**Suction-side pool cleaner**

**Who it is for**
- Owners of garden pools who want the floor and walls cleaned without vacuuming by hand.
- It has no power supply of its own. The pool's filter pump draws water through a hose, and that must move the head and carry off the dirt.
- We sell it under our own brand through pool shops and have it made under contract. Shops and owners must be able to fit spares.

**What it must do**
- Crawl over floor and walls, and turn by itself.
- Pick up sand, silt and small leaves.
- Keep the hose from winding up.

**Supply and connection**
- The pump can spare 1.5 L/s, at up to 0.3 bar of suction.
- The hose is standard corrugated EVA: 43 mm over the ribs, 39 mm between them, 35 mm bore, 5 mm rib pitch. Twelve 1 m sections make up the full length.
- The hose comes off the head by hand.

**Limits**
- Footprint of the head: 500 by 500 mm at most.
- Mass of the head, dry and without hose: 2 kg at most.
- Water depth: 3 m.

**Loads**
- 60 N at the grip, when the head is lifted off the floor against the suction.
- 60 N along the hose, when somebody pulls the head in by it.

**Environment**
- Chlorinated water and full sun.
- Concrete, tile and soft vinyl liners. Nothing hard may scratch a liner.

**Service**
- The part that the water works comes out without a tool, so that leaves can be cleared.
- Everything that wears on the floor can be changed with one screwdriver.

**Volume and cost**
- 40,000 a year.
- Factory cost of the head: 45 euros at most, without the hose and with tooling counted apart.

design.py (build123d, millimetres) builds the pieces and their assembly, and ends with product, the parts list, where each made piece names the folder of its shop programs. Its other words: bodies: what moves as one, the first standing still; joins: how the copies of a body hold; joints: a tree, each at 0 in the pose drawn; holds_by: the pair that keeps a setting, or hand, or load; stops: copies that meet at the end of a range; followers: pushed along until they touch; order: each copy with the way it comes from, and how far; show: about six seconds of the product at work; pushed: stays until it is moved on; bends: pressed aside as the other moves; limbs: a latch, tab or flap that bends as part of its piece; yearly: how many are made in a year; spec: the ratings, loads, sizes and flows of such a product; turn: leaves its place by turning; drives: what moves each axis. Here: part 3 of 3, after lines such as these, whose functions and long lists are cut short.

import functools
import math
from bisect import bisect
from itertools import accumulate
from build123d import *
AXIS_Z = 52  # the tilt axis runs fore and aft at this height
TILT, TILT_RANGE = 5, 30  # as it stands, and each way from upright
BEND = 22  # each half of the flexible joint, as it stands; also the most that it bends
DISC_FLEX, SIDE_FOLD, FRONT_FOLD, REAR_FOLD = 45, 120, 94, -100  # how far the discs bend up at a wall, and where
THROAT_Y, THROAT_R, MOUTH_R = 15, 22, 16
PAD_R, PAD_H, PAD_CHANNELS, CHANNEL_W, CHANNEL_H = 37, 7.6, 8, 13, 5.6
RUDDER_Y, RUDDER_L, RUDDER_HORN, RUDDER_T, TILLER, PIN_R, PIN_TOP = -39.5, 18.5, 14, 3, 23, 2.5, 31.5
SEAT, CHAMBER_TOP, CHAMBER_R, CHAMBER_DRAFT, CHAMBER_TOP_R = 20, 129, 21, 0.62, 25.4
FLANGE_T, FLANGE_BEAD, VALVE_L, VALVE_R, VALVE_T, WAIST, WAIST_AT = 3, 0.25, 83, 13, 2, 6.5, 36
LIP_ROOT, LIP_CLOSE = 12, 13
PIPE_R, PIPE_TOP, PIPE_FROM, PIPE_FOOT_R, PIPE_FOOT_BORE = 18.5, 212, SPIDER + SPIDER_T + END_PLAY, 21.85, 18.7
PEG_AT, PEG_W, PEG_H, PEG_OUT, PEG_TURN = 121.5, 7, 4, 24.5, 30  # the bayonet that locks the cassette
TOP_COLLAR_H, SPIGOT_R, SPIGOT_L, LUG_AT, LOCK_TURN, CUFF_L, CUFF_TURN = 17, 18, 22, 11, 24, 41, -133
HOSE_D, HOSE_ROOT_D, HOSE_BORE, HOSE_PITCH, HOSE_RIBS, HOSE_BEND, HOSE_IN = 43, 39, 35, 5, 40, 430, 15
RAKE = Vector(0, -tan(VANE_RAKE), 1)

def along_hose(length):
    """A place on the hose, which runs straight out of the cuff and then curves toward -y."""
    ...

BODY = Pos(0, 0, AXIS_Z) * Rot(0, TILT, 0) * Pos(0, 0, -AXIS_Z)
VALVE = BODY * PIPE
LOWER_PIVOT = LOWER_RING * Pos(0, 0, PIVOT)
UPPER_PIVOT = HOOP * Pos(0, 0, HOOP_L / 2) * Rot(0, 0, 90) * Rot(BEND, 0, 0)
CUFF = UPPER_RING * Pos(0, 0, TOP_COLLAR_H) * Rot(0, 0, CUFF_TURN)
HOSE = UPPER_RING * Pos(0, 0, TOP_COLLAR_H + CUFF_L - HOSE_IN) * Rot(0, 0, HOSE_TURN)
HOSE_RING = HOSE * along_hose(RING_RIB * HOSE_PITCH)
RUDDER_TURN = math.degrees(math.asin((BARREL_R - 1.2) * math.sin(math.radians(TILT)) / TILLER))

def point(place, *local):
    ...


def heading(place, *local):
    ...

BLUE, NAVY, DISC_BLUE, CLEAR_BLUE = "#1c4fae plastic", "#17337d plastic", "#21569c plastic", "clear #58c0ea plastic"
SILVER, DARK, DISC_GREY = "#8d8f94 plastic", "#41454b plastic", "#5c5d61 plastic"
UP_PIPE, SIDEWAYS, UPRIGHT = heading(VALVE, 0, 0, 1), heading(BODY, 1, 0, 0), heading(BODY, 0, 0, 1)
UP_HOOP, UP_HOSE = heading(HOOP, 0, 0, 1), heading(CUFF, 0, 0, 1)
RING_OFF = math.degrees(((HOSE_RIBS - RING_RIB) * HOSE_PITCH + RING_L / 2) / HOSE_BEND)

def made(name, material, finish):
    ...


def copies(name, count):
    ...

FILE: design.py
def put(copy, towards, travel, sign=1):
    return {"put": copy if isinstance(copy, list) else [copy], "from": [sign * c for c in towards], "travel": travel}


product = {
    "name": "Suction-side pool cleaner",
    "yearly": 40000,
    "pieces": {
        **made("Chassis", "ASA", NAVY),
        **made("Front disc", "TPU", DISC_GREY),
        **made("Rear disc", "TPU", DISC_GREY),
        **made("Side disc right", "TPU", DISC_BLUE),
        **made("Side disc left", "TPU", DISC_BLUE),
        **made("Foot", "ASA", DISC_GREY),
        **made("Footpad", "TPU", DISC_GREY),
        **made("Saddle seal", "TPE", DARK),
        **made("Cover right", "ASA", SILVER),
        **made("Cover left", "ASA", SILVER),
        **made("Hub ring", "ASA", SILVER),
        **made("Hub cap", "ASA", NAVY),
        **made("Front bearing", "acetal (POM)", DARK),
        **made("Rudder", "acetal (POM)", DISC_GREY),
        **made("Rudder blade", "TPU", DISC_GREY),
        **made("Barrel", "ASA", SILVER),
        **made("Chamber", "ASA", SILVER),
        **made("Rear journal", "acetal (POM)", SILVER),
        **made("Diaphragm ribs", "TPU", BLUE),
        **made("Diaphragm", "TPE", "#e8e4d8 plastic"),
        **made("Compression sleeve", "PP", "white plastic"),
        **made("Retaining ring", "acetal (POM)", "white plastic"),
        **made("Inner pipe", "PP", "white plastic"),
        **made("Outer pipe", "PP", BLUE),
        **made("Shell right", "ASA", SILVER),
        **made("Shell left", "ASA", SILVER),
        **made("Float", "foam", "white plastic"),
        **made("Ballast", "stainless steel 316", "stainless steel"),
        **made("Wing", "TPU", CLEAR_BLUE),
        **made("Handle mount right", "PP", BLUE),
        **made("Handle mount left", "PP", BLUE),
        **made("Handle", "acetal (POM)", BLUE),
        **made("Vane", "TPU", CLEAR_BLUE),
        **made("Latch ring", "acetal (POM)", BLUE),
        **made("Connector", "ASA", DARK),
        **made("End ring", "acetal (POM)", DARK),
        **made("Joint seal", "TPE", BLUE),
        **made("Hoop", "ASA", DARK),
        **made("Hose collar", "ASA", DARK),
        **made("Hose cuff", "HDPE", BLUE),
        **made("Hose float", "foam", "#9dc0e2 plastic"),
        "Hose": {"bought": "corrugated pool cleaner hose 43 mm, EVA", "material": "LDPE", "finish": "#6f93c4 plastic", "grams": 48},  # EVA is listed as LDPE
        "O-ring": {"bought": "ORING 40x2", "material": "rubber EPDM"},
        "Wing washer": {"bought": "large washer ISO 7093 M4, A4", "material": "stainless steel 316", "finish": "stainless steel", "grams": 0.8},
        "Washer": {"bought": "ISO7089 M4", "finish": "stainless steel"},
        **{name: {"bought": "TAPPING 3.5x9.5", "finish": "stainless steel"} for name in ("Foot screw", "Cover screw", "Bearing screw", "Rudder screw", "Cap screw", "Chamber screw", "Shell screw", "Mount screw", "Wing screw")},
    },
    "bodies": {
        "base": ["Chassis-1"],
        "rudder": ["Rudder-1", "Rudder blade-1"],
        "body": ["Barrel-1", "Chamber-1", "Rear journal-1", "Diaphragm ribs-1", "Diaphragm-1", "Compression sleeve-1", "Retaining ring-1", "Inner pipe-1", "Outer pipe-1", "O-ring-1", "Shell right-1", "Shell left-1", "Float-1",
                 "Wing-1", "Handle mount right-1", "Handle mount left-1", "Handle-1", "Vane-1", *copies("Chamber screw", 2), *copies("Shell screw", 2), *copies("Mount screw", 2), *copies("Wing washer", 2), *copies("Wing screw", 2)],
        "neck": ["Latch ring-1", "Connector-1", "End ring-1", "Joint seal-1"],
        "hoop": ["Hoop-1", "Joint seal-2", "Joint seal-3"],
        "hose": ["End ring-2", "Joint seal-4", "Hose collar-1", "Hose cuff-1", "Hose-1", "Hose float-1"],
    },
    "joins": [
        ["Chamber-1", "Barrel-1", "glue"],  # solvent cement, as in pool plumbing
        ["Outer pipe-1", "Chamber-1", "snap"], ["Hose cuff-1", "Hose collar-1", "snap"],  # both are bayonets with a detent
        ["Latch ring-1", "Outer pipe-1", "snap"],  # its bead snaps into the groove, and then turns in it
        ["Saddle seal-1", "Chassis-1", "snap"], ["Footpad-1", "Foot-1", "snap"], ["Rudder blade-1", "Rudder-1", "snap"], ["Rear journal-1", "Barrel-1", "snap"], ["Float-1", "Shell right-1", "press"], ["Float-1", "Shell left-1", "press"],
        ["Diaphragm-1", "Diaphragm ribs-1", "overmould"], ["Retaining ring-1", "Diaphragm-1", "snap"], ["Inner pipe-1", "Diaphragm-1", "press"], ["Diaphragm-1", "Chamber-1", "press"],
        ["Wing-1", "Shell right-1", "snap"], ["Wing-1", "Shell left-1", "snap"],  # the soft tab at its nose
        ["Handle-1", "Handle mount right-1", "snap"], ["Handle-1", "Handle mount left-1", "snap"], ["Vane-1", "Handle-1", "snap"],
        ["Connector-1", "Latch ring-1", "snap"], ["End ring-1", "Connector-1", "snap"], ["End ring-2", "Hose collar-1", "snap"],
        ["Hoop-1", "End ring-1", "snap"], ["Hoop-1", "End ring-2", "snap"],  # the ears snap over the trunnions, and then turn on them
        ["Joint seal-1", "End ring-1", "press"], ["Joint seal-2", "Hoop-1", "snap"], ["Joint seal-3", "Hoop-1", "snap"], ["Joint seal-4", "End ring-2", "press"],
        ["Hose cuff-1", "Hose-1", "overmould"], ["Hose float-1", "Hose-1", "snap"],
    ],
    "joints": [  # the hose and the water move them all
        {"name": "tilt", "type": "hinge", "on": "base", "moves": "body", "at": [0, 0, AXIS_Z], "axis": [0, 1, 0], "range": [-TILT_RANGE - TILT, TILT_RANGE - TILT], "holds_by": "load"},
        {"name": "rudder", "type": "hinge", "on": "base", "moves": "rudder", "at": [0, RUDDER_Y, 10], "axis": [0, 0, 1], "range": [-37 - RUDDER_TURN, 37 - RUDDER_TURN]},
        {"name": "swivel", "type": "hinge", "on": "body", "moves": "neck", "at": point(VALVE, 0, 0, PIPE_TOP), "axis": UP_PIPE, "holds_by": "load"},
        {"name": "lower bend", "type": "hinge", "on": "neck", "moves": "hoop", "at": point(LOWER_PIVOT, 0, 0, 0), "axis": heading(LOWER_PIVOT, 1, 0, 0), "range": [-2 * BEND, 0], "holds_by": ["Joint seal-1", "Hoop-1"]},  # the seal's lip grips the ball
        {"name": "upper bend", "type": "hinge", "on": "hoop", "moves": "hose", "at": point(UPPER_PIVOT, 0, 0, 0), "axis": heading(UPPER_PIVOT, 1, 0, 0), "range": [-2 * BEND, 0], "holds_by": ["Joint seal-4", "Hoop-1"]},
    ],
    "limbs": [
        *({"name": f"{name} disc", "of": f"Side disc {name}-1", "box": [[min(side * SIDE_FOLD, side * 230), -190, -1], [max(side * SIDE_FOLD, side * 230), 85, 20]], "at": [side * SIDE_FOLD, 0, 8], "axis": [0, -side, 0], "range": [0, DISC_FLEX]}
          for name, side in (("right", 1), ("left", -1))),
        {"name": "front disc", "of": "Front disc-1", "box": [[-150, FRONT_FOLD, -1], [150, 170, 32]], "at": [0, FRONT_FOLD, 3], "axis": [1, 0, 0], "range": [0, DISC_FLEX]},
        {"name": "rear disc", "of": "Rear disc-1", "box": [[-135, -200, -1], [135, REAR_FOLD, 20]], "at": [0, REAR_FOLD, 6], "axis": [-1, 0, 0], "range": [0, DISC_FLEX]},
        *({"name": f"{name} lip", "of": "Diaphragm-1", "box": [[-9, min(side, side * 16), LIP_ROOT], [9, max(side, side * 16), WAIST_AT + 6]], "at": point(VALVE, 0, side * VALVE_R, SEAT + LIP_ROOT), "axis": heading(VALVE, side, 0, 0), "range": [0, LIP_CLOSE]}
          for name, side in (("upper", -1), ("lower", 1))),
    ],
    "bends": [["Side disc right-1", "Rear disc-1"], ["Side disc left-1", "Rear disc-1"]],
    "followers": [{"joint": "rudder", "between": ["Rudder-1", "Barrel-1"], "pushed": True}],
    "stops": [*({"joint": "tilt", "at": side * TILT_RANGE - TILT, "between": ["Barrel-1", "Chassis-1"]} for side in (1, -1)),
              *({"joint": joint, "at": at, "between": pair} for joint, pair in (("lower bend", ["Joint seal-1", "Joint seal-2"]), ("upper bend", ["Joint seal-3", "Joint seal-4"])) for at in (-2 * BEND, 0))],
    "drives": [],  # no motor: the filter pump's suction works the diaphragm
    "order": [
        {"put": ["Chassis-1"]},
        put("Saddle seal-1", [0, 0, 1], 50),
        put(copies("Ballast", 2), [0, 0, 1], 30),
        {"group": "body", "steps": [
            {"put": ["Barrel-1"]},
            put("Chamber-1", UPRIGHT, 35),
            put("Shell right-1", SIDEWAYS, 50),
            put("Float-1", SIDEWAYS, 45, -1),
            put("Shell left-1", SIDEWAYS, 50, -1),
            put(["Chamber screw-2", *copies("Shell screw", 2)], SIDEWAYS, 50, -1),
            put("Chamber screw-1", SIDEWAYS, 30),
            put("Handle mount right-1", SIDEWAYS, 40),
            put("Handle mount left-1", SIDEWAYS, 40, -1),
            put(copies("Mount screw", 2), UPRIGHT, 40),
            put("Wing-1", UPRIGHT, 140, -1),
            put(copies("Wing washer", 2), UPRIGHT, 10, -1),
            put(copies("Wing screw", 2), UPRIGHT, 15, -1),
            put("Rear journal-1", [0, -1, 0], 30),
            {"group": "hub", "steps": [{"put": ["Hub ring-1"]}, put("Hub cap-1", [0, -1, 0], 15), put("Cap screw-1", [0, 1, 0], 25)]},
            put("@hub", [0, -1, 0], 25),
            put("Front bearing-1", [0, 1, 0], 15),
        ]},
        put("@body", [0, 0, 1], 60),
        put(copies("Bearing screw", 4), [0, 0, -1], 15),
        {"put": ["Cover right-1"], "path": [[0, 0, 17.5], [100, 0, 0]]},
        {"put": ["Cover left-1"], "path": [[0, 0, 17.5], [-100, 0, 0]]},
        put(copies("Cover screw", 4), [0, 0, -1], 15),  # now nothing is loose, and it is turned over for the discs
        put(["Side disc right-1", "Side disc left-1"], [0, 0, -1], 30),
        put("Front disc-1", [0, 0, -1], 40),
        put("Rear disc-1", [0, 0, -1], 30),
        {"group": "foot", "steps": [{"put": ["Foot-1"]}, put("Footpad-1", [0, 0, -1], 10)]},
        put("@foot", [0, 0, -1], 25),
        put(copies("Foot screw", 8), [0, 0, -1], 15),
        {"group": "rudder", "steps": [{"put": ["Rudder-1"]}, put("Rudder blade-1", [0, 0, -1], 15)]},
        put("@rudder", [0, 0, -1], 35),
        put("Washer-1", [0, 0, -1], 10),
        put("Rudder screw-1", [0, 0, -1], 15),
        {"group": "handle", "steps": [{"put": ["Handle-1"]}, put("Vane-1", heading(BODY, *RAKE), 50, -1)]},
        put("@handle", UPRIGHT, 30),
        {"group": "cassette", "steps": [{"put": ["Diaphragm ribs-1"]}, put("Diaphragm-1", UP_PIPE, 90), put("Retaining ring-1", UP_PIPE, 15), put("Inner pipe-1", UP_PIPE, 20), put("Compression sleeve-1", UP_PIPE, 170)]},
        put("@cassette", UP_PIPE, 190),  # at any angle; it comes out this way too, without a tool
        {"group": "neck", "steps": [  # the ring snaps are closed on a bench press, each between its own two pieces; tabs and ears then go on by hand
            {"put": ["Outer pipe-1"]},
            put("Latch ring-1", UP_PIPE, 50),
            {"group": "lower collar", "steps": [{"put": ["Connector-1"]}, put("End ring-1", UP_PIPE, 15), put("Joint seal-1", UP_PIPE, 20)]},
            put("@lower collar", UP_PIPE, 45),
            {"group": "joint", "steps": [{"put": ["Hoop-1"]}, put("Joint seal-2", UP_HOOP, 30, -1), put("Joint seal-3", UP_HOOP, 30)]},
            put("@joint", UP_PIPE, 30),
            {"group": "upper collar", "steps": [{"put": ["Hose collar-1"]}, put("End ring-2", UP_HOSE, 15, -1), put("Joint seal-4", UP_HOSE, 20, -1)]},
            put("@upper collar", UP_HOSE, 30),
            put("O-ring-1", UP_PIPE, 8, -1),
        ]},
        {**put("@neck", UP_PIPE, 100), "turn": {"at": point(VALVE, 0, 0, PEG_AT), "axis": UP_PIPE, "angle": PEG_TURN}},
        {"group": "hose", "steps": [
            {"put": ["Hose-1"]},
            put("Hose cuff-1", UP_HOSE, 20, -1),
            {**put("Hose float-1", heading(HOSE_RING * Rot(RING_OFF, 0, 0), 0, 0, 1), 10), "turn": {"at": point(HOSE_RING, 0, -HOSE_BEND, 0), "axis": heading(HOSE_RING, 1, 0, 0), "angle": RING_OFF}},
        ]},
        {**put("@hose", UP_HOSE, 30), "turn": {"at": point(CUFF, 0, 0, 0), "axis": UP_HOSE, "angle": -LOCK_TURN}},
    ],
    "show": [
        {"move": {"upper lip": LIP_CLOSE, "lower lip": LIP_CLOSE, "tilt": -12}, "seconds": 0.3},
        {"move": {"upper lip": 0, "lower lip": 0, "tilt": -24}, "seconds": 0.3},
        {"move": {"upper lip": LIP_CLOSE, "lower lip": LIP_CLOSE, "tilt": -34, "swivel": 60, "left disc": 14}, "seconds": 0.9},
        {"move": {"upper lip": 0, "lower lip": 0, "tilt": -5, "lower bend": -20, "left disc": 0, "front disc": 22, "rear disc": 8}, "seconds": 1.1},
        {"move": {"upper lip": LIP_CLOSE, "lower lip": LIP_CLOSE, "tilt": 24, "swivel": -40, "upper bend": -30, "front disc": 0, "rear disc": 0, "right disc": 14}, "seconds": 1.3},
        {"move": {"upper lip": 0, "lower lip": 0, "tilt": 10, "lower bend": -8, "right disc": 0}, "seconds": 0.9},
        {"move": {"tilt": 0, "swivel": 0, "lower bend": 0, "upper bend": 0}, "seconds": 1.2},
    ],
    "spec": {
        "grams": 1700,
        "size": [450, None, None],
        "depth_m": 3,
        "loads": [{"on": "Handle-1", "newtons": 60, "way": [0, 0, 1]}, {"on": "Hose-1", "newtons": 60, "way": UP_HOSE}],  # lifted off the floor against the suction
        "flows": [{"of": "water", "bar": 0.3, "in": [0, THROAT_Y, PAD_H], "out": point(HOSE * along_hose((HOSE_RIBS - 1) * HOSE_PITCH), 0, 0, 0), "bore": 12}],
    },
}
